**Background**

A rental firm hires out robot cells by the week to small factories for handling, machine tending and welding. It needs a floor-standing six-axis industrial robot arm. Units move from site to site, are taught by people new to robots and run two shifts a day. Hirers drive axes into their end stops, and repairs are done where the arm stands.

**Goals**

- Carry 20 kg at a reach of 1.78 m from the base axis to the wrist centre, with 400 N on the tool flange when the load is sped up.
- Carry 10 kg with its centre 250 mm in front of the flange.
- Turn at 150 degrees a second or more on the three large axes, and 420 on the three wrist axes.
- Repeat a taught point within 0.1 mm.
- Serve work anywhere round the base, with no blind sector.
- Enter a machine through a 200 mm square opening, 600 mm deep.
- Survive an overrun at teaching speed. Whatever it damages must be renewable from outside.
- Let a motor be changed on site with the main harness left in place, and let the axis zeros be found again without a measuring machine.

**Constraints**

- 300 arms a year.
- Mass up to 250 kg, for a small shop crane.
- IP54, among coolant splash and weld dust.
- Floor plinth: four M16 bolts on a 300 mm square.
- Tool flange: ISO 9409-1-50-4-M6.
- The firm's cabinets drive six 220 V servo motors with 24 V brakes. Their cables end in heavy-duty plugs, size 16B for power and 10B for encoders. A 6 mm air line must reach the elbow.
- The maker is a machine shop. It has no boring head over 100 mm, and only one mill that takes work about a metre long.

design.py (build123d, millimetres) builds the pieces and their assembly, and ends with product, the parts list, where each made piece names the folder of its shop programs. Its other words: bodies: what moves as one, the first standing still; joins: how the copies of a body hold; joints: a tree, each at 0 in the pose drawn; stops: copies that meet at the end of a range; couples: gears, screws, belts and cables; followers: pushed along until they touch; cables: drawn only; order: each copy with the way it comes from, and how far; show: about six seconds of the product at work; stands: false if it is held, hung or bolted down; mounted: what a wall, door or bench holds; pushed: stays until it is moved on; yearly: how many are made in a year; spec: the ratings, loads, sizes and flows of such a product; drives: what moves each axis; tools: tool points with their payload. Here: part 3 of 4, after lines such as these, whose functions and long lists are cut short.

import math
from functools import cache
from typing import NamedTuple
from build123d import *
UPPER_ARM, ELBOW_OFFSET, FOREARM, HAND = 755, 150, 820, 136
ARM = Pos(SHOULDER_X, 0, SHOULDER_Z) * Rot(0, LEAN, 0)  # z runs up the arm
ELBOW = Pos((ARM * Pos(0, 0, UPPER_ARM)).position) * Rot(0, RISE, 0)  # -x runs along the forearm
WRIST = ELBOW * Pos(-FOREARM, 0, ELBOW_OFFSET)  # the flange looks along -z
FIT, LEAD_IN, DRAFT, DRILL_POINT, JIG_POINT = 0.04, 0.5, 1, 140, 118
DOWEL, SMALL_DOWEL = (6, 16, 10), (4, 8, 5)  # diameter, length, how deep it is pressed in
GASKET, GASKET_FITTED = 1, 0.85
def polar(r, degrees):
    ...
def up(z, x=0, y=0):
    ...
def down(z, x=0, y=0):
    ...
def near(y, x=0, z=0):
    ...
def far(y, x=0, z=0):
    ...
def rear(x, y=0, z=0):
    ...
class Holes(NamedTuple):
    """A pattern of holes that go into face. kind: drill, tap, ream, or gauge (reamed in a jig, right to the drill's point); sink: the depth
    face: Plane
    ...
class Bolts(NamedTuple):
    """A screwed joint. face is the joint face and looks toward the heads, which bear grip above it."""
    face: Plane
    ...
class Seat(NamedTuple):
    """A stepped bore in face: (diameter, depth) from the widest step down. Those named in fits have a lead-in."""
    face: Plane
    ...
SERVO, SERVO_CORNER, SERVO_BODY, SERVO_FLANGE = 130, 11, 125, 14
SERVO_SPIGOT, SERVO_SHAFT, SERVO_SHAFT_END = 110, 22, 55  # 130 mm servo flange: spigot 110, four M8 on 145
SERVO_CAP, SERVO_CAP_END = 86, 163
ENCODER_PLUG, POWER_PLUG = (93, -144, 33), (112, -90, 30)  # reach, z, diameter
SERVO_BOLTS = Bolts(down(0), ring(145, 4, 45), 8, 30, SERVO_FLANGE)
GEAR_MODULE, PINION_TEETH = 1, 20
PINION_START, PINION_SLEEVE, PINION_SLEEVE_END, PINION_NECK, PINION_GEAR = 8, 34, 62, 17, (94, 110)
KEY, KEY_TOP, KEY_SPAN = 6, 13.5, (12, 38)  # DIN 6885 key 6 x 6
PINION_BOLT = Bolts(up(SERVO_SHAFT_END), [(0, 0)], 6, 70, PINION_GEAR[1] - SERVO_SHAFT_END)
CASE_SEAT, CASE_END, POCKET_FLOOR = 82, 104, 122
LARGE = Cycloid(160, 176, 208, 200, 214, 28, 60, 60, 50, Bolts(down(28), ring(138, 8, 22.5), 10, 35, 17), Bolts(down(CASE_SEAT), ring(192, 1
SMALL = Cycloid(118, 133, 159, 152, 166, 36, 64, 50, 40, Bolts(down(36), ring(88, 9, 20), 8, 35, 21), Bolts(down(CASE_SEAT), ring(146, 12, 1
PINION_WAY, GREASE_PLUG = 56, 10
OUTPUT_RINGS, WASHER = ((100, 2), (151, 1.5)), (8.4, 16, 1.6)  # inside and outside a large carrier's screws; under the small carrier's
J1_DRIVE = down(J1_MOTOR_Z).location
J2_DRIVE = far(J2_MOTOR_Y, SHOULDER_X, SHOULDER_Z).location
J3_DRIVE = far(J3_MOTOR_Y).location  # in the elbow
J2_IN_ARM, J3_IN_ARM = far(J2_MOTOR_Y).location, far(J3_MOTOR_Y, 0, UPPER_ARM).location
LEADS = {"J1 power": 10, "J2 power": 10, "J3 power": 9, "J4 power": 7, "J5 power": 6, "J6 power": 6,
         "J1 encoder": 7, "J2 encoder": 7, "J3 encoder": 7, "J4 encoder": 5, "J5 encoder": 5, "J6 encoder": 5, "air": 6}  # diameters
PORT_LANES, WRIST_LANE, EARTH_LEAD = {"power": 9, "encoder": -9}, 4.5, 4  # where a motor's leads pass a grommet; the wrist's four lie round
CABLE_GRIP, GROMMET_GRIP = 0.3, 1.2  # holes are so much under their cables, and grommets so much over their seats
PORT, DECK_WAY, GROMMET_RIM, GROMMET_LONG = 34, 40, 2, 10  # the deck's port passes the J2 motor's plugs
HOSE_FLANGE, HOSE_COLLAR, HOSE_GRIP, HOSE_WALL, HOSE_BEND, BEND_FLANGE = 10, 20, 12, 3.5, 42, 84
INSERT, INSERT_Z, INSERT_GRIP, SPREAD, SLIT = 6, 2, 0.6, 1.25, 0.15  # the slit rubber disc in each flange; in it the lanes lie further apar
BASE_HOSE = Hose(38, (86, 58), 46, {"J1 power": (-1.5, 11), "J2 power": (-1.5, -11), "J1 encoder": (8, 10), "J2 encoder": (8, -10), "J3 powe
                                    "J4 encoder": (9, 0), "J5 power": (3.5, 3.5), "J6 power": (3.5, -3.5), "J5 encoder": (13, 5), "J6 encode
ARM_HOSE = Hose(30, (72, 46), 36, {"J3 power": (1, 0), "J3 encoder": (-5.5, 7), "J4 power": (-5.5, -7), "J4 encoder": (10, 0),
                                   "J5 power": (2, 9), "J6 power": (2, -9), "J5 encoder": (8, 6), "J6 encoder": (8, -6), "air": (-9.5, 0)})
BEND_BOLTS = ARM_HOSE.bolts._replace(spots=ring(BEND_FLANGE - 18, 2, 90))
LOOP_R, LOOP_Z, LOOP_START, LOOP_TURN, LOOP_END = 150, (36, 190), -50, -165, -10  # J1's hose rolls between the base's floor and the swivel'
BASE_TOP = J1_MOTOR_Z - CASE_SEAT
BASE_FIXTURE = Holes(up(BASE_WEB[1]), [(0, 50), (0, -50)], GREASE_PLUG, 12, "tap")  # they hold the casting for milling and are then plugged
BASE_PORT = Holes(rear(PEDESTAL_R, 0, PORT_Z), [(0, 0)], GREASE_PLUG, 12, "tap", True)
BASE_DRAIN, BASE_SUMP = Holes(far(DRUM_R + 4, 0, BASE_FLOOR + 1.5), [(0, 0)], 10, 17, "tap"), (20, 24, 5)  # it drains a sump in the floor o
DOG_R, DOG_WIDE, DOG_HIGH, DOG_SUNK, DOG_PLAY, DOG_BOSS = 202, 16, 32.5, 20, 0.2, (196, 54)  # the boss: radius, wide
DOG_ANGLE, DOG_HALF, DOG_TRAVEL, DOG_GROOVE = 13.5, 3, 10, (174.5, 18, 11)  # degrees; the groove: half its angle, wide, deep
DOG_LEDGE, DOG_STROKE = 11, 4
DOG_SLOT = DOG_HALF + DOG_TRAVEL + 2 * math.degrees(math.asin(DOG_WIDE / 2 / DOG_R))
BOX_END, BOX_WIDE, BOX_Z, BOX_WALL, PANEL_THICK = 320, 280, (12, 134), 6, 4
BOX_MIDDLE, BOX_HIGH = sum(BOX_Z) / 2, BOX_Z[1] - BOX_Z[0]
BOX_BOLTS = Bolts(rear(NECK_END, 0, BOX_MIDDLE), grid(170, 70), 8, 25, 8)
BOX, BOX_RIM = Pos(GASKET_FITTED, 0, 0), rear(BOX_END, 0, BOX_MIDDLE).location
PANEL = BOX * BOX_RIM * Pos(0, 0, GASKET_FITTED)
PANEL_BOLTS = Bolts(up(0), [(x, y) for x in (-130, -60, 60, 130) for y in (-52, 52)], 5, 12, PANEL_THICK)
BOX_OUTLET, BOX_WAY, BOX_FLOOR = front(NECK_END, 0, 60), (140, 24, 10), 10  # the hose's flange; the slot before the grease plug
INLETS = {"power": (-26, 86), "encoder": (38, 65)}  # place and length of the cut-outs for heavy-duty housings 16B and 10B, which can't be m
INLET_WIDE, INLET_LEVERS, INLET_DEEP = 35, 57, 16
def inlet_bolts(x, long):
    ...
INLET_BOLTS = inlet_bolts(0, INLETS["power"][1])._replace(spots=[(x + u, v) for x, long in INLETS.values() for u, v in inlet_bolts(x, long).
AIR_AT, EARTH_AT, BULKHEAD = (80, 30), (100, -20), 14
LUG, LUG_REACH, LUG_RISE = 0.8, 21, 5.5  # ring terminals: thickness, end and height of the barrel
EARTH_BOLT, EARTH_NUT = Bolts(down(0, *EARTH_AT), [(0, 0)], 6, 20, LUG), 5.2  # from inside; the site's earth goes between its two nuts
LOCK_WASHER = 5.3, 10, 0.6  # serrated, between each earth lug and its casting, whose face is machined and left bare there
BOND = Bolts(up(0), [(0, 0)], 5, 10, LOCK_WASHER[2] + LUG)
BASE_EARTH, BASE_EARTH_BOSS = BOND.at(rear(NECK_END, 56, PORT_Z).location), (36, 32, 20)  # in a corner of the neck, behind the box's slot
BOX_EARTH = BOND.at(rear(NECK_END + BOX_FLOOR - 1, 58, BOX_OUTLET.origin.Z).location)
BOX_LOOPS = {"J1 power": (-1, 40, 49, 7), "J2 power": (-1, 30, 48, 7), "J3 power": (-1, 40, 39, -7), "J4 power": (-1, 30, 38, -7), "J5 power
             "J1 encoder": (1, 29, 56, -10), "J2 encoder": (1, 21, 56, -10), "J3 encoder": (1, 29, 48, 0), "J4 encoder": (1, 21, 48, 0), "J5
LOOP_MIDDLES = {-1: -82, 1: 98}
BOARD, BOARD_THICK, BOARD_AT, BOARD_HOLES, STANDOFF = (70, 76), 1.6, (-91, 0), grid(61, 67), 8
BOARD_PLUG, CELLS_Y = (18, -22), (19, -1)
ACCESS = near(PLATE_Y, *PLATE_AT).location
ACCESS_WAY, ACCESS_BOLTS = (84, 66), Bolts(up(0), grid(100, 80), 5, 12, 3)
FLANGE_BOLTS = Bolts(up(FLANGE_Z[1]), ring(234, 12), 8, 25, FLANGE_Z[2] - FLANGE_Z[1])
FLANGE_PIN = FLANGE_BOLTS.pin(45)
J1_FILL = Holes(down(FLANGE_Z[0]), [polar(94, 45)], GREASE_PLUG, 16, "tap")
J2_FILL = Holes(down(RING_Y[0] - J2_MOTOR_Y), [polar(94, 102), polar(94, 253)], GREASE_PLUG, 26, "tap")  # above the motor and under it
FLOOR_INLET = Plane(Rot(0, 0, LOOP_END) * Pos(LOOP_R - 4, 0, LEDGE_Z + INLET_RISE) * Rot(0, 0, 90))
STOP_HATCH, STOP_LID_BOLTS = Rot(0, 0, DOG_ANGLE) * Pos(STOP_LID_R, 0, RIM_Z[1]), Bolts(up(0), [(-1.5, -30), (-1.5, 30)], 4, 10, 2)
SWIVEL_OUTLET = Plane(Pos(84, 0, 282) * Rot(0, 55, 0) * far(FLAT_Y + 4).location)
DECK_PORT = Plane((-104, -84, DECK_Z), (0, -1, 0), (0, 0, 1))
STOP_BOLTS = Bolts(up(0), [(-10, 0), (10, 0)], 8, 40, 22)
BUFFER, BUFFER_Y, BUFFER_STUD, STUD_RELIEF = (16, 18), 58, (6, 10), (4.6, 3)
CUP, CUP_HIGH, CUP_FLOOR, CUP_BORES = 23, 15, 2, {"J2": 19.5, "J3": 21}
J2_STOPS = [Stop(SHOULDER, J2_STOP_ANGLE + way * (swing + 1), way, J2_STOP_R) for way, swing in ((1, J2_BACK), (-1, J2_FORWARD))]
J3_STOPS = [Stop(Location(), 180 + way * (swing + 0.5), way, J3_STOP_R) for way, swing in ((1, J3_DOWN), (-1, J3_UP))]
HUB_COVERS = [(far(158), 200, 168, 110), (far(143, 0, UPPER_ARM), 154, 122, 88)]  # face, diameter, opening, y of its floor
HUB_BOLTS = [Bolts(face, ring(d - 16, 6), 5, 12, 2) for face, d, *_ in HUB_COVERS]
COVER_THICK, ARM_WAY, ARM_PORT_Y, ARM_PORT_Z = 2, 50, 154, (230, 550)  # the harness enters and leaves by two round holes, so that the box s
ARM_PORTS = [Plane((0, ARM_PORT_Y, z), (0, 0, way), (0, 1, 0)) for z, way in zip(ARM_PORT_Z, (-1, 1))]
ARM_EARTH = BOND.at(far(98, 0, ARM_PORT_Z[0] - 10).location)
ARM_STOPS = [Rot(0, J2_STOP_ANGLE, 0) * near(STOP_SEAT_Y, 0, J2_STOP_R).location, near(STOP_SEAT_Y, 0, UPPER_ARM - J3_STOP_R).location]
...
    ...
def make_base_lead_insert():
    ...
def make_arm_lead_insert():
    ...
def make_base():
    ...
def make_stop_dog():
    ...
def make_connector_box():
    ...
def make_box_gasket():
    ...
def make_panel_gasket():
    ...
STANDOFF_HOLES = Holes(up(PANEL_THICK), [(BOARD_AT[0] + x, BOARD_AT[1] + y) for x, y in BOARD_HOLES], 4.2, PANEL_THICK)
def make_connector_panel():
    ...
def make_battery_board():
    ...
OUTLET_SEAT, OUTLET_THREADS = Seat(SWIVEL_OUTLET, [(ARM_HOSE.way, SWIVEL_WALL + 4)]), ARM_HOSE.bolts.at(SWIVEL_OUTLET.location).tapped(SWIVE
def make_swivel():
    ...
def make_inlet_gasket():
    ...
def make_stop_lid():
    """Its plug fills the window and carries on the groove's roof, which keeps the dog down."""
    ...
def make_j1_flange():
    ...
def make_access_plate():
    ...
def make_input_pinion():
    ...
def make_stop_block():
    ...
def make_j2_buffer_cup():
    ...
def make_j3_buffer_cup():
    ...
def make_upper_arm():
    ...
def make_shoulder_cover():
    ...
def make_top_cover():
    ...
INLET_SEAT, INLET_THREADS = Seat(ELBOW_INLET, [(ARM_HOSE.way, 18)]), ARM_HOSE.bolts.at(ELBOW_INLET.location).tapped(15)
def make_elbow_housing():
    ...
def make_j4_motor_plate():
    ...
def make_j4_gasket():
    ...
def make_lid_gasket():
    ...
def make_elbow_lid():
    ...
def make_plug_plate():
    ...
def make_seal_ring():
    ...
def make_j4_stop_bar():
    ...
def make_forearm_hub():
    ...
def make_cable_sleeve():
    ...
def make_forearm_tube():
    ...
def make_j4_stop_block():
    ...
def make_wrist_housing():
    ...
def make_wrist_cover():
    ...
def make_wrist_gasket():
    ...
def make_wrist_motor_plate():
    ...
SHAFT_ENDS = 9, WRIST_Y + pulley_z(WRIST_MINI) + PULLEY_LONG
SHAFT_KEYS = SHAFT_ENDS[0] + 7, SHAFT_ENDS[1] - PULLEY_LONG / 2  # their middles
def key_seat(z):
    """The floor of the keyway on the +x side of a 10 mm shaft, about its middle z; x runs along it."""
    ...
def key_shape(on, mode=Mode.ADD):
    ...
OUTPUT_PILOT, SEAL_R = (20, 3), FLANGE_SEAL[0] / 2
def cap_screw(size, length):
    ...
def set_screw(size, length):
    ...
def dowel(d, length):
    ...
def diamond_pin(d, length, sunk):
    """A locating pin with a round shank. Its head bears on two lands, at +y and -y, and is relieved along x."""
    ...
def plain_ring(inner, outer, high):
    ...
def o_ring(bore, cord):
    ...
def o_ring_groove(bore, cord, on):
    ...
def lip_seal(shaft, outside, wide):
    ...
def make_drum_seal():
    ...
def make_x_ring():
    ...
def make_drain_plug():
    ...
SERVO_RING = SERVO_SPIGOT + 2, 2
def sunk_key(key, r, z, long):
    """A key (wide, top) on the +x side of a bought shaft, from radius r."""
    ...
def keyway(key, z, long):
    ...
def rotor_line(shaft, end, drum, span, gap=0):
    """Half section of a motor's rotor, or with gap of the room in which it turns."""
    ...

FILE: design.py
@cache
def make_servo_case():
    """130 mm AC servo motor; the brake lies in the rear of the body and the encoder under the round cap."""
    with BuildPart() as case:
        for z0, z1, inset in ((0, -SERVO_FLANGE, 0), (-SERVO_FLANGE, -72, 1), (-72, -SERVO_BODY, 0)):
            with BuildSketch(up(z0)) as section:
                Rectangle(SERVO - 2 * inset, SERVO - 2 * inset)
                chamfer(section.vertices(), SERVO_CORNER)
            push(section.sketch, up(0), z1 - z0)
        chamfer(flat_at(case, Axis.Z, -SERVO_BODY).edges(), 2)
        turn([(0, -SERVO_BODY), (SERVO_CAP / 2, -SERVO_BODY), (SERVO_CAP / 2, 5 - SERVO_CAP_END), (SERVO_CAP / 2 - 4, -SERVO_CAP_END), (0, -SERVO_CAP_END)])
        turn(closed(spigot(SERVO_SPIGOT, 0, 5)))
        for reach, z, d in (ENCODER_PLUG, POWER_PLUG):
            turn([(0, 30), (d / 2 - 3, 30), (d / 2 - 3, reach - 34), (d / 2, reach - 34), (d / 2, reach - 3), (d / 2 - 3, reach), (0, reach)], rear(0, 0, z))
        for x, y in SERVO_BOLTS.spots:
            block(28, 28, up(-SERVO_FLANGE, x * 1.1, y * 1.1), -50, 8, mode=Mode.SUBTRACT)
        drill(SERVO_BOLTS.clear(SERVO_BODY - SERVO_FLANGE))
        o_ring_groove(*SERVO_RING, up(0))
        turn(rotor_line(SERVO_SHAFT, SERVO_SHAFT_END, 66, (-92, -18), 0.04), mode=Mode.SUBTRACT)
    return case.part


@cache
def make_servo_rotor():
    with BuildPart() as rotor:
        turn(rotor_line(SERVO_SHAFT - FIT / 2, SERVO_SHAFT_END, 66, (-92, -18)))
        sunk_key((KEY, KEY_TOP), 0, KEY_SPAN[0], KEY_SPAN[1] - KEY_SPAN[0])
        drill(PINION_BOLT.tapped())
    return rotor.part


@cache
def mini_case(body, shaft):
    """60 mm AC servo motor with brake and encoder, and the two outlets of its leads: keyed plugs on J4's, and potted flying leads on the wrist's."""
    with BuildPart() as case:
        block(MINI, MINI, up(0), 18 - body, 4)
        block(MINI - 2, MINI - 2, up(0), -body, 8)
        fillet(flat_at(case, Axis.Z, -body).edges(), 5)
        for x, y in MINI_BOLTS.spots:
            block(16, 16, up(-MINI_FLANGE, x * 1.15, y * 1.15), -body, 4, mode=Mode.SUBTRACT)
        boss(MINI_SPIGOT - FIT, up(0), 3)
        wide, long, high = MINI_PLUG
        block(2 * MINI_PLUG_Y + wide + 2, long + 4, rear(MINI / 2 - 2, 0, MINI_PLUG_Z - body), 3.5, 2)
        for side in (1, -1):
            block(wide, long - 2 * (side < 0), rear(MINI / 2, side * MINI_PLUG_Y, MINI_PLUG_Z - body), high, 2)
        drill(MINI_BOLTS.clear())
        turn(rotor_line(MINI_SHAFT, shaft, 28, (-58, -12), 0.04), mode=Mode.SUBTRACT)
    return case.part


@cache
def mini_rotor(body, shaft):
    start = pulley_z((body, shaft))
    with BuildPart() as rotor:
        turn(rotor_line(MINI_SHAFT - FIT / 2, shaft, 28, (-58, -12)))
        tube(MINI_SHAFT - 1, MINI_SHAFT + 3, 3.5, start)
        sunk_key(MINI_KEY, 0, start + 1, PULLEY_LONG - 2)
    return rotor.part


def carrier_line(drive, gap=0):
    r, z = drive.output / 2 - 2 + gap, drive.output_z + 9.5
    return [(r, z), (r, 70 + gap), (r - 4, 70 + gap), (r - 4, 84 - gap), (r, 84 - gap), (r, PINION_GEAR[0] - 1 + gap)]


def crank_line(gap=0):
    return [(0, 66 - gap), (12 + gap, 66 - gap), (12 + gap, 88 + gap), (9 + gap, 88 + gap), (9 + gap, PINION_GEAR[0] + 2), (0, PINION_GEAR[0] + 2)]


@cache
def cycloid_case(large):
    drive = LARGE if large else SMALL
    body, lip = (drive.body - FIT) / 2, GEAR_MODULE * (PINION_TEETH / 2 + drive.teeth + 1) + 1.5
    with BuildPart() as case:
        inner = carrier_line(drive, 0.05)
        start, end = drive.seal_z[0], inner[-1][1]
        turn([(body - 1, start), (body, start + 1), (body, drive.flange_z), (drive.flange / 2, drive.flange_z), (drive.flange / 2, CASE_SEAT), (body, CASE_SEAT), (body, CASE_END - LEAD_IN), (body - LEAD_IN, CASE_END),
              (lip, CASE_END), (lip, end), *inner[:0:-1], (inner[0][0], start)])
        drill(drive.case_bolts.clear(), drive.case_pin.sliding)
        o_ring_groove(drive.body + 2, 1.5, up(CASE_SEAT))
    return case.part


@cache
def cycloid_carrier(large):
    drive = LARGE if large else SMALL
    r, z, outer = (drive.output - FIT) / 2, drive.output_z, carrier_line(drive)
    with BuildPart() as carrier:
        turn([(20, z), (r - LEAD_IN, z), (r, z + LEAD_IN), (r, outer[0][1]), *outer, (13, outer[-1][1]), (13, 68), (20, 62)])
        for x, y in drive.cranks:
            turn(crank_line(0.04), up(0, x, y), Mode.SUBTRACT)
        drill(drive.output_bolts.tapped(), drive.output_pin.tight)
        for size in OUTPUT_RINGS * large:
            o_ring_groove(*size, down(z))
    return carrier.part


@cache
def crank_gear(teeth):
    with BuildPart() as crank:
        turn(crank_line())
        push(involute_gear(teeth, up(PINION_GEAR[0] + 2)), up(0), 10)
    return crank.part


def crank_places(drive):
    """Each crank gear, turned so that a gap meets the pinion's tooth."""
    places = []
    for x, y in drive.cranks:
        a = math.degrees(math.atan2(y, x))
        places.append(Pos(x, y) * Rot(0, 0, a + 180 + 180 / drive.teeth + a * PINION_TEETH / drive.teeth))
    return places


def wave_lines(unit, gap=0):
    r, start, inner = unit.output / 2 - 2 + gap, unit.start - 0.5, unit.shaft[0][0] / 2 + gap
    deep = unit.output_bolts.tapped().drilled + 2
    output = [(r, start), (r, start + 3 - gap), (r + 1.5, start + 3 - gap), (r + 1.5, start + 6 + gap), (r, start + 6 + gap), (r, deep + gap)]
    cam = r - 0.5
    shaft = [(cam, deep + 0.5 - gap), (cam, deep + 8 + gap), (inner, deep + 8 + gap)]
    return output, shaft


def wave_case(unit):
    output, shaft = wave_lines(unit, 0.05)
    outer = stepped(unit.start, [(d - FIT, z) for d, z in unit.case])
    with BuildPart() as case:
        turn([*outer, (shaft[-1][0], outer[-1][1]), shaft[2], shaft[1], (shaft[0][0], output[-1][1]), *output[:0:-1], (output[0][0], unit.start)])
        drill(unit.case_bolts.clear(unit.case_bolts.size * (unit is J4_WAVE)))
        if unit is J4_WAVE:
            boss(STOP_PIN[0] + 0.1, up(0, 0, -J4_STOP_R), unit.case[0][1], mode=Mode.SUBTRACT)
        if unit.seal:
            bore, cord, z = unit.seal
            tube(bore + 0.5, bore + 3 * cord, z - 0.75 * cord, z + 0.75 * cord, mode=Mode.SUBTRACT)
    return case.part


def wave_output(unit):
    output, _ = wave_lines(unit)
    r, bore = (unit.output - FIT) / 2, unit.bore / 2
    with BuildPart() as part:
        turn([(bore, 0), (r - LEAD_IN, 0), (r, LEAD_IN), (r, output[0][1]), *output, (bore, output[-1][1])])
        drill(unit.output_bolts.tapped(), unit.pin.sliding)
        if unit is J5_WAVE:
            o_ring_groove(*J5_OUTPUT_RING, down(0))
        if unit is J6_WAVE:
            sink(Seat(down(0), [OUTPUT_PILOT], OUTPUT_PILOT[:1]))
    return part.part


def wave_input(unit):
    _, shaft = wave_lines(unit)
    (d, end), bore = unit.shaft[-1], unit.bore / 2
    with BuildPart() as part:
        turn([(bore, shaft[0][1]), *shaft[:2], *stepped(shaft[1][1], [unit.shaft[0], (d - FIT / 2, end)]), (bore, end)])
        if unit is J4_WAVE:
            sunk_key(J4_KEY, bore + 1, end - PULLEY_LONG + 1, PULLEY_LONG - 2)
        else:
            key_shape(key_seat(end - 8), Mode.SUBTRACT)
    return part.part


def make_shaft_key():
    with BuildPart() as key:
        key_shape(up(0))
    return key.part


class Pulley(NamedTuple):
    """A stock toothed pulley with one rim, at z = 0; the two of a belt have their rims on opposite sides. The key drives it, and a set screw on the key keeps it on. nose: a collar on its other face."""
    teeth: int
    bore: float
    key: tuple
    nose: float = 0

    @property
    def set_screw(self):
        return Holes(rear(pulley_r(self.teeth), 0, PULLEY_LONG / 2), [(0, 0)], SET_SCREW, pulley_r(self.teeth) - self.key[1], "tap")


MOTOR_WHEEL, WRIST_WHEEL, J4_WHEEL = Pulley(PULLEY_TEETH, MINI_SHAFT, MINI_KEY), Pulley(PULLEY_TEETH, INPUT_SHAFT, INPUT_KEY, 14), Pulley(J4_TEETH, J4_WAVE.shaft[-1][0], J4_KEY)


@cache
def pulley(wheel):
    r, (root, deep, tip), long = pulley_r(wheel.teeth), GROOVE, PULLEY_LONG + bool(wheel.nose)
    with BuildPart() as part:
        with BuildSketch(up(PULLEY_RIM)) as teeth:
            Circle(r)
            with PolarLocations(r - deep + root, wheel.teeth):
                Circle(root, mode=Mode.SUBTRACT)
            fillet([v for v in teeth.vertices() if math.hypot(v.X, v.Y) > r - 0.01], tip)
        push(teeth.sketch, up(0), PULLEY_LONG - PULLEY_RIM)
        boss(2 * r + 5, up(0), PULLEY_RIM)
        if wheel.nose:
            boss(wheel.nose, up(0), long)
        sink(Seat(up(long), [(wheel.bore, long)], (wheel.bore,)))
        keyway(wheel.key, 0, long)
        drill(wheel.set_screw)
    return part.part


def belt(span, first, second):
    """A toothed belt round two pulleys, the first at the origin and the second at x = span; its teeth are left out."""
    def band(back):
        a, b = pulley_r(first) + back, pulley_r(second) + back
        angle = math.degrees(math.acos((a - b) / span))
        (x0, y0), (x1, y1) = polar(a, angle), polar(b, angle)
        with BuildSketch(up((PULLEY_LONG - BELT_WIDE) / 2)) as sketch:
            with BuildLine():
                ThreePointArc((x0, y0), (-a, 0), (x0, -y0))
                Line((x0, -y0), (span + x1, -y1))
                ThreePointArc((span + x1, -y1), (span + b, 0), (span + x1, y1))
                Line((span + x1, y1), (x0, y0))
            make_face()
        return sketch.sketch
    with BuildPart() as part:
        push(band(BELT_BACK), up(0), BELT_WIDE)
        push(band(0.02), up(0), BELT_WIDE, mode=Mode.SUBTRACT)
    return part.part


BEVEL_SCREW = Holes(rear(BEVEL_HUB / 2, 0, BEVEL_SCREW_Z), [(0, 0)], SET_SCREW, BEVEL_HUB / 2 - INPUT_KEY[1], "tap")


@cache
def make_mitre_gear():
    """A stock straight mitre gear, the apex of its pitch cone at the origin and a gap on +x."""
    m, cone = BEVEL_MODULE, BEVEL_MODULE * BEVEL_TEETH / math.sqrt(2)
    toe, teeth, angle = 1 - BEVEL_FACE / cone, 2 * cone / m, math.radians(20)
    on_cone = lambda h, share: (share * (cone + h) / math.sqrt(2), share * (cone - h) / math.sqrt(2))
    unwound = lambda r: math.tan(a := math.acos(min(cone * math.cos(angle) / r, 1))) - a
    flank = [(r * math.sin(t := (math.pi * m / 2 + 0.14) / (2 * cone) + unwound(r) - unwound(cone)), r * math.cos(t) - cone) for r in (cone + m * h for h in (-1.3, -0.8, -0.4, 0, 0.4, 0.8, 1.4))]
    gap = flank + [(-u, v) for u, v in reversed(flank)]
    with BuildPart() as cutter:
        loft([outline([(u * s, v * s) for u, v in gap], Plane((s * cone / math.sqrt(2), 0, s * cone / math.sqrt(2)), (0, 1, 0), (-1, 0, -1))) for s in (toe - 0.1, 1.1)], ruled=True)
    with BuildPart() as gear:
        root, heel, bore = on_cone(-1.6 * m, toe), on_cone(-2.2 * m, 1), INPUT_SHAFT / 2
        turn([(bore, root[1]), root, on_cone(m, toe), on_cone(m, 1), heel, (BEVEL_HUB / 2, heel[1]), (BEVEL_HUB / 2, BEVEL_BACK), (bore, BEVEL_BACK)])
        with PolarLocations(0, BEVEL_TEETH):
            add(cutter.part, mode=Mode.SUBTRACT)
        keyway(INPUT_KEY, 0, BEVEL_BACK)
        drill(BEVEL_SCREW)
    return gear.part


def port_lanes(axis):
    return {f"{axis} {kind}": (x, 0) for kind, x in PORT_LANES.items()}


WRIST_LANES = {f"{axis} {kind}": (x * WRIST_LANE, y * WRIST_LANE) for axis, y in (("J5", 1), ("J6", -1)) for kind, x in (("power", 1), ("encoder", -1))}


def grommet(d, lanes):
    """A split rubber plug that grips its cables."""
    r = (d + GROMMET_GRIP) / 2
    with BuildPart() as part:
        turn([(0, GROMMET_RIM), (d / 2 + 2, GROMMET_RIM, 1), (d / 2 + 2, 0), (r, 0), (r, 2 - GROMMET_LONG), (d / 2 - 0.8, -GROMMET_LONG), (0, -GROMMET_LONG)])
        lane_holes(lanes, -GROMMET_LONG, GROMMET_RIM + GROMMET_LONG)
        cut_slits(lanes, d + 4, -GROMMET_LONG, GROMMET_RIM + GROMMET_LONG)
    return part.part


def insert_seat(hose):
    """The bore of a hose's flange, with the groove of its insert."""
    boss(hose.d + 3, up(0), INSERT_Z, mode=Mode.SUBTRACT)
    boss(hose.insert - INSERT_GRIP, up(INSERT_Z), INSERT, mode=Mode.SUBTRACT)


def hose_flange(hose):
    """One of the two like halves of a divisible flange; the latches between them are left out."""
    end = HOSE_FLANGE + HOSE_COLLAR
    with BuildPart() as part:
        push(flange_outline(hose, up(0)), up(0), HOSE_FLANGE)
        boss(hose.d + 2 * HOSE_WALL, up(0), end)
        insert_seat(hose)
        turn(closed([(hose.d / 2 + 1.5, INSERT_Z + INSERT), ((hose.d - CABLE_GRIP) / 2, end - HOSE_GRIP), ((hose.d - CABLE_GRIP) / 2, end)]), mode=Mode.SUBTRACT)
        drill(hose.bolts.clear())
        split(bisect_by=rear(0))
    return part.part


def along_bend(angle):
    """A place on the middle line of a hose bend, which turns toward +x."""
    return Pos(HOSE_BEND, 0, HOSE_FLANGE) * Rot(0, angle, 0) * Pos(-HOSE_BEND, 0, 0)


def hose_bend(side):
    """The half of a divisible flange elbow on that side of its plane."""
    inner, outer = ARM_HOSE.d + 2, ARM_HOSE.d + 2 * HOSE_WALL
    with BuildPart() as part:
        tube(inner, BEND_FLANGE, 0, HOSE_FLANGE)
        with BuildSketch(up(HOSE_FLANGE)) as section:
            Circle(outer / 2)
            Circle(inner / 2, mode=Mode.SUBTRACT)
        revolve(section.sketch, Axis((HOSE_BEND, 0, HOSE_FLANGE), (0, 1, 0)), 90)
        tube(ARM_HOSE.d - CABLE_GRIP, outer, 0, HOSE_COLLAR, Plane(along_bend(90)))
        insert_seat(ARM_HOSE)
        drill(BEND_BOLTS.clear())
        block(4 * BEND_FLANGE, 4 * BEND_FLANGE, far(0), -side * BEND_FLANGE, mode=Mode.SUBTRACT)
    return part.part


@cache
def buffer(d, long):
    with BuildPart() as part:
        turn([(0, 0), (d / 2, 0), (d / 2, long, 1.5), (0, long)])
    return part.part


@cache
def coupler_socket(kind):
    """A panel socket, whose threaded nose passes the plate from behind."""
    coupler = COUPLERS[kind]
    (d, long), r = coupler.socket, coupler.thread / 2
    with BuildPart() as part:
        turn(closed([(d / 2 - 2, -long), (d / 2, 3 - long), (d / 2, 0), (r, 0), (r, COUPLER_NOSE - LEAD_IN), (r - LEAD_IN, COUPLER_NOSE)]))
        boss(2 * r - 3, up(COUPLER_NOSE), -COUPLER_GRIP, mode=Mode.SUBTRACT)
        block(2, 1.5, up(COUPLER_NOSE, r - 1.5), -COUPLER_GRIP, at=(-0.2, 0))  # its key
    return part.part


@cache
def coupler_plug(kind):
    """A cable plug with its coupling nut; z runs from its mouth toward the lead."""
    coupler = COUPLERS[kind]
    d, long = coupler.plug
    with BuildPart() as part:
        turn(closed([(d / 2, 0), (d / 2, 13), (d / 2 - 1, 14), (d / 2 - 1, long - 8), (d / 2 - 3, long)]))
        boss(coupler.thread, up(0), COUPLER_GRIP, mode=Mode.SUBTRACT)
    return part.part


def inlet(long):
    """A heavy-duty bulkhead housing with its keyed insert and two locking levers."""
    bolts = inlet_bolts(0, long)._replace(face=up(0))
    with BuildPart() as part:
        block(INLET_WIDE + 8, 2 * bolts.spots[0][1] + 10, up(0), bolts.grip, 4)
        block(INLET_WIDE + 6, long + 7, up(0), 26, 5)
        block(INLET_WIDE - 1, long - 1, up(0), -INLET_DEEP, 3)
        for side in (1, -1):
            block(INLET_LEVERS, 14, up(12, 0, side * (long / 2 - 12)), 12, 2)
        block(INLET_WIDE, long, up(26), -14, 3, mode=Mode.SUBTRACT)
        block(4, 6, up(12), 14, at=(8, long / 2 - 2))
        drill(bolts.clear())
    return part.part


AIR_DEEP = 18


@cache
def make_air_fitting():
    with BuildPart() as fitting:
        turn([(3, -AIR_DEEP), (BULKHEAD / 2, -AIR_DEEP), (BULKHEAD / 2, 16), (3, 16)])
        with BuildSketch():
            RegularPolygon(8.5, 6, major_radius=False)
            Circle(3, mode=Mode.SUBTRACT)
        extrude(amount=6)
    return fitting.part


@cache
def nut(size, flats, high):
    with BuildPart() as part:
        with BuildSketch():
            RegularPolygon(flats / 2, 6, major_radius=False)
            Circle(size / 2, mode=Mode.SUBTRACT)
        extrude(amount=high)
    return part.part


@cache
def ring_lug(size):
    """A crimped ring terminal with a raised barrel along x."""
    r = size - 0.5
    with BuildPart() as lug:
        boss(2 * r, up(0), LUG)
        prism([(r - 2, 0), (r + 0.3, 0), (r + 3, LUG_RISE - 3), (r + 7, LUG_RISE - 3), (r + 7, LUG_RISE - 3 + LUG), (r + 2.7, LUG_RISE - 3 + LUG), (r, LUG), (r - 2, LUG)], near(1.5), 3)
        boss(EARTH_LEAD + 1.5, rear(r + 4, 0, LUG_RISE), LUG_REACH - r - 4)
        boss(size + 0.4, up(0), LUG, mode=Mode.SUBTRACT)
    return lug.part


# ================================================================ where the pieces lie
DRIVES = {"J1": (LARGE, J1_DRIVE), "J2": (LARGE, J2_DRIVE), "J3": (SMALL, ELBOW * J3_DRIVE)}
CASES = [J1_DRIVE, ARM * J2_IN_ARM, ARM * J3_IN_ARM]
MOTORS = [place for _, place in DRIVES.values()]
TUBE, LID = ELBOW * FOREARM_HUB, ELBOW * ELBOW_LID * Pos(0, 0, GASKET_FITTED)
MINIS = [ELBOW * J4_MOTOR * Rot(0, 0, 90), WRIST * J5_MOTOR, WRIST * J6_MOTOR]
MINI_SIZES = [J4_MINI, WRIST_MINI, WRIST_MINI]
MOTOR_PULLEYS = [place * Pos(0, 0, pulley_z(size)) for place, size in zip(MINIS, MINI_SIZES)]
FLIP, WORLD = Rot(180, 0, 0), Location()
J4_AXIS, J5_AXIS, J6_AXIS, TRUNNION = ELBOW * J4_UNIT, WRIST * J5_UNIT, WRIST * J6_UNIT, WRIST * NEAR_AXIS
J4_PULLEY = J4_AXIS * Pos(0, 0, J4_WAVE.shaft[0][1])
J6_SHAFT = TRUNNION * Rot(0, 0, 180 / BEVEL_TEETH)
BEVELS = [WRIST * FLIP, J6_SHAFT]
WRIST_PULLEYS = [axis * Pos(0, 0, SHAFT_ENDS[1]) * FLIP for axis in (WRIST * far(0).location, J6_SHAFT)]
KEYS = [frame * key_seat(z).location for frame, z in ((J5_AXIS, J5_WAVE.shaft[-1][1] - 8), (J6_AXIS, J6_WAVE.shaft[-1][1] - 8), *[(J6_SHAFT, z) for z in SHAFT_KEYS])]
DOWELS = [*zip(CASES[:2], [LARGE.case_pin] * 2), *[(place, drive.output_pin) for drive, place in DRIVES.values()], (J1_DRIVE, FLANGE_PIN), (J4_AXIS, J4_WAVE.pin), (TUBE, COLLAR_PIN), (TUBE, TUBE_PIN), (J5_AXIS, J5_WAVE.pin)]
SMALL_DOWELS = [(CASES[2], SMALL.case_pin), (J6_AXIS, J6_WAVE.pin)]
SEAL_RING = ELBOW * J4_SEAT.face.location
SOCKETS = {kind: {axis: ELBOW * PLUG_PLATE * Pos(coupler.y, z) for axis, z in PLUG_ROWS.items()} for kind, coupler in COUPLERS.items()}
BUFFERS = [frame * stop.thread.face.location for frame, stops in ((WORLD, J2_STOPS), (ELBOW, J3_STOPS)) for stop in stops]
BASE_FLANGE_SEATS = [BOX * BOX_OUTLET.location, FLOOR_INLET.offset(GASKET_FITTED).location]
BASE_FLANGES = [BASE_FLANGE_SEATS[0], BASE_FLANGE_SEATS[1] * down(HOSE_FLANGE).location]
ARM_FLANGES, BENDS = [SWIVEL_OUTLET.location, ELBOW * ELBOW_INLET.location], [ARM * port.location for port in ARM_PORTS]
WRIST_GROMMET = TUBE * down(TUBE_END - TUBE_DISC).location * Rot(0, 0, 90)
PORTS = {"J2": DECK_PORT.location, "J3": ELBOW * CHEEK_PORT.location, "J4": ELBOW * J4_PORT.location}
AIR_FITTINGS = [PANEL * Pos(*AIR_AT, PANEL_THICK), LID * Pos(*LID_AIR_AT, LID_THICK)]
BOARD_PLACE = PANEL * Pos(*BOARD_AT, PANEL_THICK - STANDOFF) * FLIP
BOARD_BOLTS = Bolts(up(0), BOARD_HOLES, 3, 6, BOARD_THICK)
BONDS = {"base": BASE_EARTH.face.location, "box": BOX * BOX_EARTH.face.location, "arm": ARM * ARM_EARTH.face.location}
LUGS = {"panel": PANEL * EARTH_BOLT.face.location * Rot(0, 0, 180), **{name: BONDS[name] * Pos(0, 0, LOCK_WASHER[2]) * Rot(0, 0, angle) for name, angle in (("base", 180), ("box", 45), ("arm", -30))}}


def screws(bolts, *frames):
    return [place * cap_screw(bolts.size, bolts.length) for frame in frames or [Location()] for place in bolts.heads(frame)]


def radial(frame, z, r):
    """Where the top of a set screw lies that points at the frame's axis from +x."""
    return frame * rear(r, 0, z).location


# ================================================================ harness
def at(body, frame, point, way):
    """A point of a cable and its heading there, given in frame."""
    plane = Plane(frame)
    return [body, tuple(plane.from_local_coords(point)), tuple((plane.from_local_coords(way) - plane.origin).normalized())]


def passing(body, frame, lane, way):
    """Both ends of a lead's hole in a grommet: way is 1 if it comes out at the rim."""
    return [at(body, frame, (*lane, z), (0, 0, way)) for z in (-GROMMET_LONG, GROMMET_RIM)[::way]]


def stations(body, places, way):
    """Cross-sections of the harness in a flange or bend, which it passes from the wall outward if way is 1. At the first two, the lanes are spread as in the insert."""
    return [(body, place if way > 0 else place * FLIP, SPREAD if k < 2 else 1) for k, place in enumerate(places)][::way]


def in_flange(body, frame, way):
    return stations(body, [frame * Pos(0, 0, z) for z in (0, INSERT_Z + INSERT, HOSE_FLANGE + HOSE_COLLAR)], way)


def in_bend(frame, way):
    return stations("upper arm", [frame * place for place in (WORLD, along_bend(0), along_bend(45), along_bend(90), along_bend(90) * Pos(0, 0, HOSE_COLLAR))], way)


def span(start, points, end):
    """The cross-sections at the points between two flanges; the lanes twist evenly from one to the other."""
    planes, last = [Plane(start[-1][1])], Plane(end[0][1])
    for point, heading in [(Vector(p), Vector(h)) for _, p, h in points] + [(last.origin, last.z_dir)]:
        before = planes[-1]
        planes.append(Plane(point, before.x_dir - (before.z_dir + heading) * (before.x_dir.dot(heading) / (1 + before.z_dir.dot(heading))), heading))
    twist = planes[-1].x_dir.get_signed_angle(last.x_dir, last.z_dir) / (len(points) + 1)
    return [(point[0], plane.location * Rot(0, 0, k * twist), 1) for k, (point, plane) in enumerate(zip(points, planes[1:]), 1)]


def lane(sections, place=(0, 0)):
    return [at(body, frame, (spread * place[0], spread * place[1], 0), (0, 0, 1)) for body, frame, spread in sections]


def gripped(sections):
    """The line of a hose between two collars, and on into each of them."""
    (first, start, _), (last, end, _) = sections[0], sections[-1]
    return lane([(first, start * Pos(0, 0, -HOSE_GRIP), 1), *sections, (last, end * Pos(0, 0, HOSE_GRIP), 1)])


@cache
def base_hose():
    """From the connector box round the pedestal, and back under the swivel's ceiling; it dips to rise straight into the swivel's floor."""
    (low, high), bend = LOOP_Z, (LOOP_Z[1] - LOOP_Z[0]) / 2
    on_ring = lambda body, angle, z, way, rise=0: at(body, Rot(0, 0, angle), (LOOP_R, 0, z), (0, way, rise))
    start, end = in_flange("base", BASE_FLANGES[0], 1), in_flange("swivel", BASE_FLANGES[1], -1)
    points = [at("base", WORLD, (152, -31, 55), (-1, -1.25, -0.15)), *[on_ring("base", angle, low, -1) for angle in (LOOP_START - 10, LOOP_START - 45, LOOP_START - 80, LOOP_TURN)],
              at("base", Rot(0, 0, LOOP_TURN - math.degrees(bend / LOOP_R)), (LOOP_R, 0, low + bend), (0, 0, 1)), on_ring("swivel", LOOP_TURN, high, 1), on_ring("swivel", LOOP_END - 115, high, 1),
              on_ring("swivel", LOOP_END - 85, high - 5, 1, -0.2), on_ring("swivel", LOOP_END - 58, high - 32, 1, -0.5), on_ring("swivel", LOOP_END - 30, high - 54, 1)]
    return start + span(start, points, end) + end

@cache
def arm_hoses():
    """From the swivel's far wall in a loop past the shoulder, through the upper arm, and in a second loop into the elbow."""
    out, (low, high) = ARM_PORT_Y + HOSE_FLANGE + HOSE_BEND, ARM_PORT_Z
    outlet, enter, leave, inlet = in_flange("swivel", ARM_FLANGES[0], 1), in_bend(BENDS[0], -1), in_bend(BENDS[1], 1), in_flange("elbow", ARM_FLANGES[1], -1)
    shoulder = [at("swivel", WORLD, (14, out + 20, 300), (-1, 0.1, 0.25)), at("swivel", WORLD, (-150, out + 16, 385), (-1, 0, 0.8)), at("upper arm", ARM, (-12, out + 4, 20), (0.05, -0.05, 1))]
    inside = [at("upper arm", ARM, (0, 106, z), (0, 0, 1)) for z in (low + 48, high - 48)]
    elbow = [at("upper arm", ARM, (24, out, UPPER_ARM - 50), (0.3, 0, 1)), at("elbow", ELBOW, (30, out, 55), (-0.35, 0, 1)), at("elbow", ELBOW, (-40, out - 22, 125), (-1, -0.75, 0.7))]
    return outlet + span(outlet, shoulder, enter) + enter, span(enter, inside, leave), leave + span(leave, elbow, inlet) + inlet


def in_box(point, way):
    return at("base", PANEL, point, way)


def from_panel(lead):
    """From the lead's connector round its service loop in the box, and through J1's hose into the swivel's well."""
    (side, r, deep, across), (u, v) = BOX_LOOPS[lead], BASE_HOSE.insert_lanes[lead]
    x, z = (AIR_AT[0], PANEL_THICK - AIR_DEEP) if lead == "air" else (INLETS[lead.split()[1]][0] + across, PANEL_THICK - INLET_DEEP)
    middle, exit_y = LOOP_MIDDLES[side], BOX_OUTLET.origin.Z - BOX_MIDDLE - v
    turned = x + side * min(deep + z, 34)
    loop = [in_box((x, r, z), (0, 0, -1)), *[in_box((turned, r, -deep), (side, 0, 0))] * (side * (middle - turned) > 4), in_box((middle, r, -deep), (side, 0, 0)), in_box((middle + side * r, 0, -deep), (0, -1, 0)),
            in_box((middle, -r, -deep), (-side, 0, 0)), in_box((u + side * 38, (exit_y - r) / 2, -min(deep, 46)), (-side, (exit_y + r) / 60, 0))]
    return loop + lane(base_hose(), BASE_HOSE.lanes[lead])


def to_arm(lead):
    """On across the well and through J2's hose, into the upper arm."""
    wall = [("swivel", ARM_FLANGES[0] * Pos(0, 0, -OUTLET_SEAT.steps[0][1]), SPREAD)]
    well = span(base_hose(), [at("swivel", WORLD, (122, 24, 298), (-0.6, 1, 0))], wall)
    return from_panel(lead) + lane(well + wall + arm_hoses()[0], ARM_HOSE.lanes[lead])


def to_elbow(lead):
    """On along the upper arm and through J3's hose, into the elbow's housing."""
    _, inside, elbow = arm_hoses()
    return to_arm(lead) + lane(inside + elbow + [("elbow", ARM_FLANGES[1] * Pos(0, 0, -INLET_SEAT.steps[0][1]) * FLIP, SPREAD)], ARM_HOSE.lanes[lead])


def in_elbow(point, way):
    return at("elbow", ELBOW, point, way)


def to_socket(axis, kind):
    """The harness's lead, which ends in its socket on the plug plate."""
    coupler = COUPLERS[kind]
    return [*to_elbow(f"{axis} {kind}"), in_elbow((-40, 0.6 * coupler.y + 6, ELBOW_OFFSET + 0.6 * PLUG_ROWS[axis]), (1, -0.1, PLUG_ROWS[axis] / 130)),
            at("elbow", SOCKETS[kind][axis], (0, 0, -coupler.socket[1]), (0, 0, 1))]


def from_plug(axis, kind):
    """The start of a motor's own lead: from its plug it turns back behind the lid, and passes beside the plate."""
    socket, start = SOCKETS[kind][axis], COUPLER_NOSE - COUPLER_GRIP + COUPLERS[kind].plug[1]
    r = max(3 * LEADS[f"{axis} {kind}"], {"power": 23, "encoder": 16}[kind])
    return [at("elbow", socket, (0, 0, start), (0, 0, 1)), at("elbow", socket, (-r, 0, start + r), (-1, 0, 0)), at("elbow", socket, (-2 * r, 0, start), (0, 0, -1))]


def plug(body, frame, kind, side):
    """Where a cable enters the angled plug of a large motor."""
    reach, z, d = POWER_PLUG if kind == "power" else ENCODER_PLUG
    return at(body, frame, (reach - 14, side * d / 2, z), (0, -side, 0))


def motor_leads():
    runs, (wide, long, high) = {}, MINI_PLUG
    for kind, place in PORT_LANES.items():
        power, z = kind == "power", 1 if kind == "power" else -1
        runs[f"J1 {kind}"] = [*from_panel(f"J1 {kind}"), at("swivel", WORLD, (120, -50, 308) if power else (106, -46, 358), (-0.6, -0.2, 1)), plug("swivel", MOTORS[0], kind, 1)]
        runs[f"J2 {kind}"] = [*from_panel(f"J2 {kind}"), at("swivel", WORLD, (112, -58, 294 - place / 2), (-1, -0.8, 0)), at("swivel", WORLD, (44, -86, 276 - place * 0.7), (-1, 0, -0.1)),
                              at("swivel", WORLD, (-60, DECK_PORT.origin.Y - place, 280), (-1, 0, 0.2)), *passing("swivel", PORTS["J2"], (place, 0), 1), plug("swivel", MOTORS[1], kind, 1)]
        runs[f"J3 {kind}"] = [*from_plug("J3", kind), in_elbow((-44, -24 + place * 0.7, 124), (-1, 0.2, 0)), in_elbow((CHEEK_PORT.origin.X + place, -14, 94), (0, 0, -1)),
                              *passing("elbow", PORTS["J3"], (place, 0), 1), in_elbow((-40, -96 + place, 76), (1, -0.2, 0)),
                              in_elbow((56, -122, 76) if power else (44, -164, 76), (1, -0.4, -0.1)), plug("elbow", MOTORS[2], kind, -1)]
        runs[f"J4 {kind}"] = [*from_plug("J4", kind), *passing("elbow", PORTS["J4"], (place, 0), 1),
                              at("elbow", MINIS[0], (MINI / 2 + high - 4, z * MINI_PLUG_Y, MINI_PLUG_Z - J4_MINI[0] - long / 2 + (z < 0)), (0, 0, 1))]
        for axis, x, side in (("J5", J5_MOTOR_X, -1), ("J6", J6_MOTOR_X, 1)):
            y, level, aside = side * WRIST_LANE, z * WRIST_LANE, side * (WRIST_MINI[0] - MINI_PLUG_Z - WRIST_Y - 4)
            slack = [in_elbow((34, -26 if power else -36, ELBOW_OFFSET + PLUG_ROWS[axis]), (-1, 0, 0)), in_elbow((-100, y, ELBOW_OFFSET + level), (-1, 0, 0))]
            runs[f"{axis} {kind}"] = [*from_plug(axis, kind), *slack, *[at("forearm", WRIST, (WRIST_END + back, y, level), (-1, 0, 0)) for back in (180, 20, -20)],
                                      at("forearm", WRIST, (322, aside * 0.8, 35 * z), (-1, side * 0.15, 0.1 * z)), *[at("forearm", WRIST, (x + MINI / 2 + 27, aside, 36 * z), (-1, 0, 0))] * (axis == "J5"),
                                      at("forearm", WRIST, (x + MINI / 2 + high - 4, aside, (MINI_PLUG_Y + wide / 2) * z), (0, 0, -z))]
    return runs


def earth_leads():
    """From the power connector's earth contact to the panel, and round a service loop to the base and to the box; and to the upper arm a second earth core that lies in J3's power lead, and is led out behind the lower hose bend."""
    lug = lambda body, name: at(body, LUGS[name], (LUG_REACH, 0, LUG_RISE), (-1, 0, 0))
    contact = lambda across, y: in_box((INLETS["power"][0] + across, y, PANEL_THICK - INLET_DEEP), (0, 0, -1))
    loop = lambda y, z: [contact(-6, -y), in_box((-48, -y, -28), (-1, 0, 0)), in_box((-96, -y, -28), (-1, 0, 0)), in_box((-129, 0, z + 14), (0, 1, -0.35)), in_box((-96, y, z), (1, 0, 0))]
    return [[contact(6, -39), in_box((-4, -41, -25), (1, 0, 0)), in_box((46, -38, -22), (1, 0.3, 0.3)), lug("base", "panel")],
            [*loop(31, -59), in_box((-20, 29, -62), (1, 0, -0.1)), lug("base", "base")],
            [*loop(38, -59), in_box((56, 39, -63), (1, 0, 0)), in_box((77, 16, -63), (0, -1, 0)), lug("base", "box")],
            [*to_arm("J3 power"), at("upper arm", ARM, (10, 124, ARM_PORT_Z[0] + 12), (0.4, -0.8, 1)), at("upper arm", ARM, (34, 110, ARM_PORT_Z[0] + 46), (1, -0.2, 0)),
             at("upper arm", ARM, (50, 106, ARM_PORT_Z[0] + 28), (0, -0.1, -1)), lug("upper arm", "arm")]]


def cables():
    air = [*to_elbow("air"), in_elbow((-84, -8, ELBOW_OFFSET + 30), (0.2, -1, 0.2)), in_elbow((-50, -42, ELBOW_OFFSET + 32), (1, 0, 0)), in_elbow((6, -14, ELBOW_OFFSET + 52), (1, 0, 0)),
           *[at("elbow", AIR_FITTINGS[1], (0, 0, -AIR_DEEP - z), (0, 0, 1)) for z in (62, 0)]]
    x = INLETS["encoder"][0]
    battery = [at("base", BOARD_PLACE, (*BOARD_PLUG, 9), (0, 0, 1)), in_box((-60, 10, -29), (1, -0.6, 0)), in_box((x - 18, 2, -29), (1, 0, 0)), in_box((x, 2, PANEL_THICK - INLET_DEEP), (0, 0, 1))]
    shoulder, _, elbow = arm_hoses()
    hoses = [(BASE_HOSE.d, base_hose()[2:-2]), (ARM_HOSE.d, shoulder[2:-4]), (ARM_HOSE.d, elbow[4:-2])]
    leads = [(LEADS[f"{axis} {kind}"], to_socket(axis, kind)) for kind in COUPLERS for axis in PLUG_ROWS] + [(LEADS[lead], run) for lead, run in motor_leads().items()]
    leads += [(4, battery)] + [(EARTH_LEAD, lead) for lead in earth_leads()]
    return [*[{"d": d, "finish": "black rubber", "through": run} for d, run in leads], {"d": LEADS["air"], "finish": "blue plastic", "through": air},
            *[{"d": d, "finish": "black plastic", "through": gripped(sections)} for d, sections in hoses]]


if __name__ == "__main__":
    pinion, stop_block, wrist_cover, gasket, motor_plate = make_input_pinion(), make_stop_block(), make_wrist_cover(), make_wrist_gasket(), make_wrist_motor_plate()
    grease_plug, shaft_key, base_flange, arm_flange = set_screw(GREASE_PLUG, 10), make_shaft_key(), hose_flange(BASE_HOSE), hose_flange(ARM_HOSE)
    left_bend, right_bend, base_insert, arm_insert, j2_cup, j3_cup = hose_bend(1), hose_bend(-1), make_base_lead_insert(), make_arm_lead_insert(), make_j2_buffer_cup(), make_j3_buffer_cup()
    shaft_bearings = [TRUNNION * Pos(0, 0, z) for z in (TRUNNION_Y[0], TRUNNION_Y[2] - SHAFT_BEARING[2])]
    side_bearing = TRUNNION * Pos(0, 0, TRUNNION_Y[1] - SIDE_BEARING[2])
    assembly = Compound(children=[
        make_base(),  # Base-1
        make_drum_seal(),  # Drum seal-1
        Rot(0, 0, DOG_ANGLE) * Pos(DOG_R, 0, BASE_TOP - DOG_SUNK) * make_stop_dog(),  # Stop dog-1
        *[Rot(0, 0, DOG_ANGLE + side * DOG_SLOT) * Pos(DOG_R, 0, BASE_TOP - DOG_LEDGE) * buffer(DOG_WIDE, DOG_LEDGE) for side in (-1, 1)],  # J1 buffer
        BASE_DRAIN.places(-2)[0] * make_drain_plug(),  # Drain plug-1
        BOX_BOLTS.face.location * make_box_gasket(),  # Box gasket-1
        BOX * make_connector_box(),  # Connector box-1
        *[BONDS[name] * plain_ring(*LOCK_WASHER) for name in ("base", "box")],  # Base earth washer
        *[LUGS[name] * ring_lug(BOND.size) for name in ("base", "box")],  # Base earth lug
        *screws(BOND, BONDS["base"], BONDS["box"]),  # Base earth screw
        *screws(BOX_BOLTS, BOX),  # Box screw
        BOX * BOX_RIM * make_panel_gasket(),  # Panel gasket-1
        PANEL * make_connector_panel(),  # Connector panel-1
        *screws(PANEL_BOLTS, PANEL),  # Panel screw
        PANEL * Pos(INLETS["power"][0], 0, PANEL_THICK) * inlet(INLETS["power"][1]),  # Power connector-1
        PANEL * Pos(INLETS["encoder"][0], 0, PANEL_THICK) * inlet(INLETS["encoder"][1]),  # Cabinet connector-1
        *screws(INLET_BOLTS, PANEL),  # Connector screw
        LUGS["panel"] * ring_lug(EARTH_BOLT.size),  # Panel earth lug-1
        *[PANEL * Pos(*EARTH_AT, PANEL_THICK + z) * nut(EARTH_BOLT.size, 10, EARTH_NUT) for z in (0, EARTH_NUT + WASHER[2])],  # Earth nut
        PANEL * Pos(*EARTH_AT, PANEL_THICK + EARTH_NUT) * plain_ring(6.4, 12, WASHER[2]),  # Earth washer-1
        *screws(EARTH_BOLT, PANEL),  # Earth screw
        *[place * make_air_fitting() for place in AIR_FITTINGS],  # Air fitting
        *[place * Pos(0, 0, -wall - 4) * nut(BULKHEAD, 17, 4) for place, wall in zip(AIR_FITTINGS, (PANEL_THICK, LID_THICK))],  # Air fitting nut
        *[PANEL * place * FLIP * plain_ring(3, STANDOFF_HOLES.d, STANDOFF) for place in STANDOFF_HOLES.places()],  # Standoff
        BOARD_PLACE * make_battery_board(),  # Battery board-1
        *screws(BOARD_BOLTS, BOARD_PLACE),  # Board screw
        *[place * Rot(0, 0, angle) * base_flange for place in BASE_FLANGES for angle in (0, 180)],  # Base hose flange
        *[place * Rot(0, 0, angle) * arm_flange for place in ARM_FLANGES for angle in (0, 180)],  # Arm hose flange
        *[place * left_bend for place in BENDS],  # Hose bend
        *[place * right_bend for place in BENDS],  # Hose bend cover
        *[place * Pos(0, 0, INSERT_Z) * base_insert for place in BASE_FLANGES],  # Base lead insert
        *[place * Pos(0, 0, INSERT_Z) * arm_insert for place in ARM_FLANGES + BENDS],  # Arm lead insert
        FLOOR_INLET.location * make_inlet_gasket(),  # Inlet gasket-1
        *screws(BASE_HOSE.bolts, *BASE_FLANGE_SEATS),  # Base hose screw
        *screws(ARM_HOSE.bolts, *ARM_FLANGES),  # Arm hose screw
        *screws(BEND_BOLTS, *BENDS),  # Hose bend screw
        *[frame * pin.place * diamond_pin(*DOWEL) for frame, pin in DOWELS],  # Dowel
        *[frame * pin.place * diamond_pin(*SMALL_DOWEL) for frame, pin in SMALL_DOWELS],  # Small dowel
        *[place * cycloid_case(True) for place in CASES[:2]],  # Large reducer case
        *[place * cycloid_carrier(True) for place in MOTORS[:2]],  # Large reducer carrier
        *[frame * place * crank_gear(LARGE.teeth) for frame in MOTORS[:2] for place in crank_places(LARGE)],  # Large reducer crank
        *[place * Pos(0, 0, CASE_SEAT - 0.45) * o_ring(LARGE.body + 2, 1.5) for place in CASES[:2]],  # Large case ring
        *[place * Pos(0, 0, LARGE.seal_z[0]) * lip_seal(LARGE.body, LARGE.seal, LARGE.seal_z[1] - LARGE.seal_z[0]) for place in MOTORS[:2]],  # Large seal
        *[place * Pos(0, 0, LARGE.output_z + 0.6) * o_ring(*OUTPUT_RINGS[0]) for place in MOTORS[:2]],  # Inner output ring
        *[place * Pos(0, 0, LARGE.output_z + 0.45) * o_ring(*OUTPUT_RINGS[1]) for place in MOTORS[:2]],  # Outer output ring
        *screws(LARGE.case_bolts, *CASES[:2]),  # Large case screw
        *screws(LARGE.output_bolts, *MOTORS[:2]),  # Large output screw
        CASES[2] * cycloid_case(False),  # Small reducer case-1
        MOTORS[2] * cycloid_carrier(False),  # Small reducer carrier-1
        *[MOTORS[2] * place * crank_gear(SMALL.teeth) for place in crank_places(SMALL)],  # Small reducer crank
        CASES[2] * Pos(0, 0, CASE_SEAT - 0.45) * o_ring(SMALL.body + 2, 1.5),  # Small case ring-1
        MOTORS[2] * Pos(0, 0, SMALL.seal_z[0]) * lip_seal(SMALL.body, SMALL.seal, SMALL.seal_z[1] - SMALL.seal_z[0]),  # Small seal-1
        *screws(SMALL.case_bolts, CASES[2]),  # Small case screw
        *[place * Pos(0, 0, -WASHER[2]) * plain_ring(*WASHER) for place in SMALL.output_bolts.heads(MOTORS[2])],  # Output washer
        *screws(SMALL.output_bolts, MOTORS[2]),  # Small output screw
        *[place * make_servo_case() for place in MOTORS[:2]],  # Servo motor
        MOTORS[2] * make_servo_case(),  # Elbow servo motor-1
        *[place * make_servo_rotor() for place in MOTORS[:2]],  # Servo rotor
        MOTORS[2] * make_servo_rotor(),  # Elbow servo rotor-1
        *[place * Pos(0, 0, -0.6) * o_ring(*SERVO_RING) for place in MOTORS],  # Motor ring
        *screws(SERVO_BOLTS, *MOTORS),  # Motor screw
        *[place * pinion for place in MOTORS],  # Input pinion
        *screws(PINION_BOLT, *MOTORS),  # Pinion screw
        *[place * grease_plug for place in BASE_FIXTURE.places(-1)],  # Grease plug
        *[frame * holes.places()[0] * grease_plug for frame, holes in ((J1_DRIVE, J1_FILL), (J2_DRIVE, J2_FILL), (ARM, ARM_DRAINS[0]), (ARM, ARM_DRAINS[1]), (MOTORS[2], J3_FILL), (Location(), BASE_PORT))],  # Grease plug
        J2_DRIVE * J2_FILL.places()[1] * grease_plug,  # Grease plug-9
        make_swivel(),  # Swivel-1
        STOP_HATCH * make_stop_lid(),  # Stop lid-1
        *screws(STOP_LID_BOLTS, STOP_HATCH),  # Stop lid screw
        J1_DRIVE * make_j1_flange(),  # J1 flange-1
        *screws(FLANGE_BOLTS, J1_DRIVE),  # Flange screw
        ACCESS * make_access_plate(),  # Access plate-1
        *screws(ACCESS_BOLTS, ACCESS),  # Access screw
        *[place * j2_cup for place in BUFFERS[:2]],  # J2 buffer cup
        *[place * Pos(0, 0, CUP_FLOOR) * buffer(*BUFFER) for place in BUFFERS[:2]],  # J2 buffer
        PORTS["J2"] * grommet(DECK_WAY, port_lanes("J2")),  # J2 grommet-1
        PORTS["J3"] * grommet(PORT, port_lanes("J3")),  # Lead grommet-1
        PORTS["J4"] * grommet(PORT, port_lanes("J4")),  # J4 grommet-1
        WRIST_GROMMET * grommet(TUBE_WAY, WRIST_LANES),  # Wrist grommet-1
        ARM * make_upper_arm(),  # Upper arm-1
        ARM * HUB_COVERS[0][0].location * make_shoulder_cover(),  # Shoulder cover-1
        ARM * HUB_COVERS[1][0].location * make_top_cover(),  # Top cover-1
        ARM * ARM_EARTH.face.location * plain_ring(*LOCK_WASHER),  # Arm earth washer-1
        LUGS["arm"] * ring_lug(ARM_EARTH.size),  # Arm earth lug-1
        *screws(ARM_EARTH, ARM),  # Arm earth screw
        *[screw for bolts in HUB_BOLTS for screw in screws(bolts, ARM)],  # Arm cover screw
        *[ARM * place * stop_block for place in ARM_STOPS],  # Stop block
        *screws(STOP_BOLTS, *[ARM * place for place in ARM_STOPS]),  # Stop screw
        ELBOW * make_elbow_housing(),  # Elbow housing-1
        ELBOW * ELBOW_LID * make_lid_gasket(),  # Lid gasket-1
        LID * make_elbow_lid(),  # Elbow lid-1
        *screws(LID_BOLTS, LID),  # Lid screw
        *[place * j3_cup for place in BUFFERS[2:]],  # J3 buffer cup
        *[place * Pos(0, 0, CUP_FLOOR) * buffer(*BUFFER) for place in BUFFERS[2:]],  # J3 buffer
        ELBOW * PLUG_PLATE * make_plug_plate(),  # Plug plate-1
        *screws(PLUG_BOLTS, ELBOW * PLUG_PLATE),  # Plug plate screw
        *[place * coupler_socket("power") for place in SOCKETS["power"].values()],  # Power socket
        *[place * coupler_socket("encoder") for place in SOCKETS["encoder"].values()],  # Encoder socket
        *[place * Pos(0, 0, PLUG_PLATE_THICK) * plain_ring(COUPLERS["power"].thread, *COUPLERS["power"].nut) for place in SOCKETS["power"].values()],  # Power socket nut
        *[place * Pos(0, 0, PLUG_PLATE_THICK) * plain_ring(COUPLERS["encoder"].thread, *COUPLERS["encoder"].nut) for place in SOCKETS["encoder"].values()],  # Encoder socket nut
        *[place * Pos(0, 0, COUPLER_NOSE - COUPLER_GRIP) * coupler_plug("power") for place in SOCKETS["power"].values()],  # Power plug
        *[place * Pos(0, 0, COUPLER_NOSE - COUPLER_GRIP) * coupler_plug("encoder") for place in SOCKETS["encoder"].values()],  # Encoder plug
        ELBOW * BELT_GAUGE.places(-2)[0] * grease_plug,  # Gauge plug-1
        J4_AXIS * wave_case(J4_WAVE),  # J4 reducer case-1
        J4_AXIS * wave_output(J4_WAVE),  # J4 reducer output-1
        J4_AXIS * wave_input(J4_WAVE),  # J4 reducer input-1
        *screws(J4_WAVE.case_bolts, J4_AXIS),  # J4 case screw
        *screws(J4_WAVE.output_bolts, J4_AXIS),  # J4 output screw
        J4_PULLEY * pulley(J4_WHEEL),  # J4 pulley-1
        radial(J4_PULLEY, PULLEY_LONG / 2, J4_KEY[1] + 4) * set_screw(SET_SCREW, 4),  # J4 set screw-1
        ELBOW * J4_MOTOR * Pos(0, 0, J4_PLATE_THICK + GASKET_FITTED - GASKET) * make_j4_gasket(),  # J4 gasket-1
        ELBOW * J4_MOTOR * make_j4_motor_plate(),  # J4 motor plate-1
        *screws(J4_PLATE_BOLTS, ELBOW * J4_MOTOR),  # J4 plate screw
        MOTOR_PULLEYS[0] * Rot(0, 0, -90) * belt(-J4_MOTOR_Y, PULLEY_TEETH, J4_TEETH),  # J4 belt-1
        MINIS[0] * mini_case(*J4_MINI),  # J4 servo motor-1
        MINIS[0] * mini_rotor(*J4_MINI),  # J4 servo rotor-1
        *[place * mini_case(*WRIST_MINI) for place in MINIS[1:]],  # Small servo motor
        *[place * mini_rotor(*WRIST_MINI) for place in MINIS[1:]],  # Small servo rotor
        *screws(MINI_BOLTS, *MINIS),  # Small motor screw
        *[place * pulley(MOTOR_WHEEL) for place in MOTOR_PULLEYS],  # Motor pulley
        *[radial(place, PULLEY_LONG / 2, MINI_KEY[1] + 6) * set_screw(SET_SCREW, 6) for place in MOTOR_PULLEYS],  # Key set screw
        ELBOW * J4_FIXED_STOP.places(-STOP_PIN_SUNK)[0] * dowel(*STOP_PIN),  # J4 stop pin-1
        ELBOW * J4_BAR_SEAT * make_j4_stop_bar(),  # J4 stop bar-1
        *screws(J4_BAR_BOLT, ELBOW * J4_BAR_SEAT),  # J4 bar screw
        TUBE * J4_BLOCK_SEAT * make_j4_stop_block(),  # J4 stop block-1
        *screws(J4_BLOCK_BOLT, TUBE * J4_BLOCK_SEAT),  # J4 block screw
        SEAL_RING * make_seal_ring(),  # Seal ring-1
        SEAL_RING * Pos(0, 0, sum(X_GROOVE[1:]) / 2) * make_x_ring(),  # X-ring-1
        TUBE * make_forearm_hub(),  # Forearm hub-1

        TUBE * make_cable_sleeve(),  # Cable sleeve-1
        TUBE * make_forearm_tube(),  # Forearm tube-1
        *screws(COLLAR_BOLTS, TUBE),  # Collar screw
        *screws(TUBE_BOLTS, TUBE),  # Tube screw
        WRIST * make_wrist_housing(),  # Wrist housing-1
        *[WRIST * place * Pos(0, 0, -GASKET_FITTED) * gasket for place in COVERS],  # Wrist gasket
        *[WRIST * place * wrist_cover for place in COVERS],  # Wrist cover
        *screws(COVER_BOLTS, *[WRIST * place for place in COVERS]),  # Wrist cover screw
        *[place * motor_plate for place in MINIS[1:]],  # Wrist motor plate
        *screws(MOTOR_PLATE_BOLTS, *MINIS[1:]),  # Motor plate screw
        MOTOR_PULLEYS[1] * Rot(0, 0, 180) * belt(J5_MOTOR_X, PULLEY_TEETH, PULLEY_TEETH),  # J5 belt-1
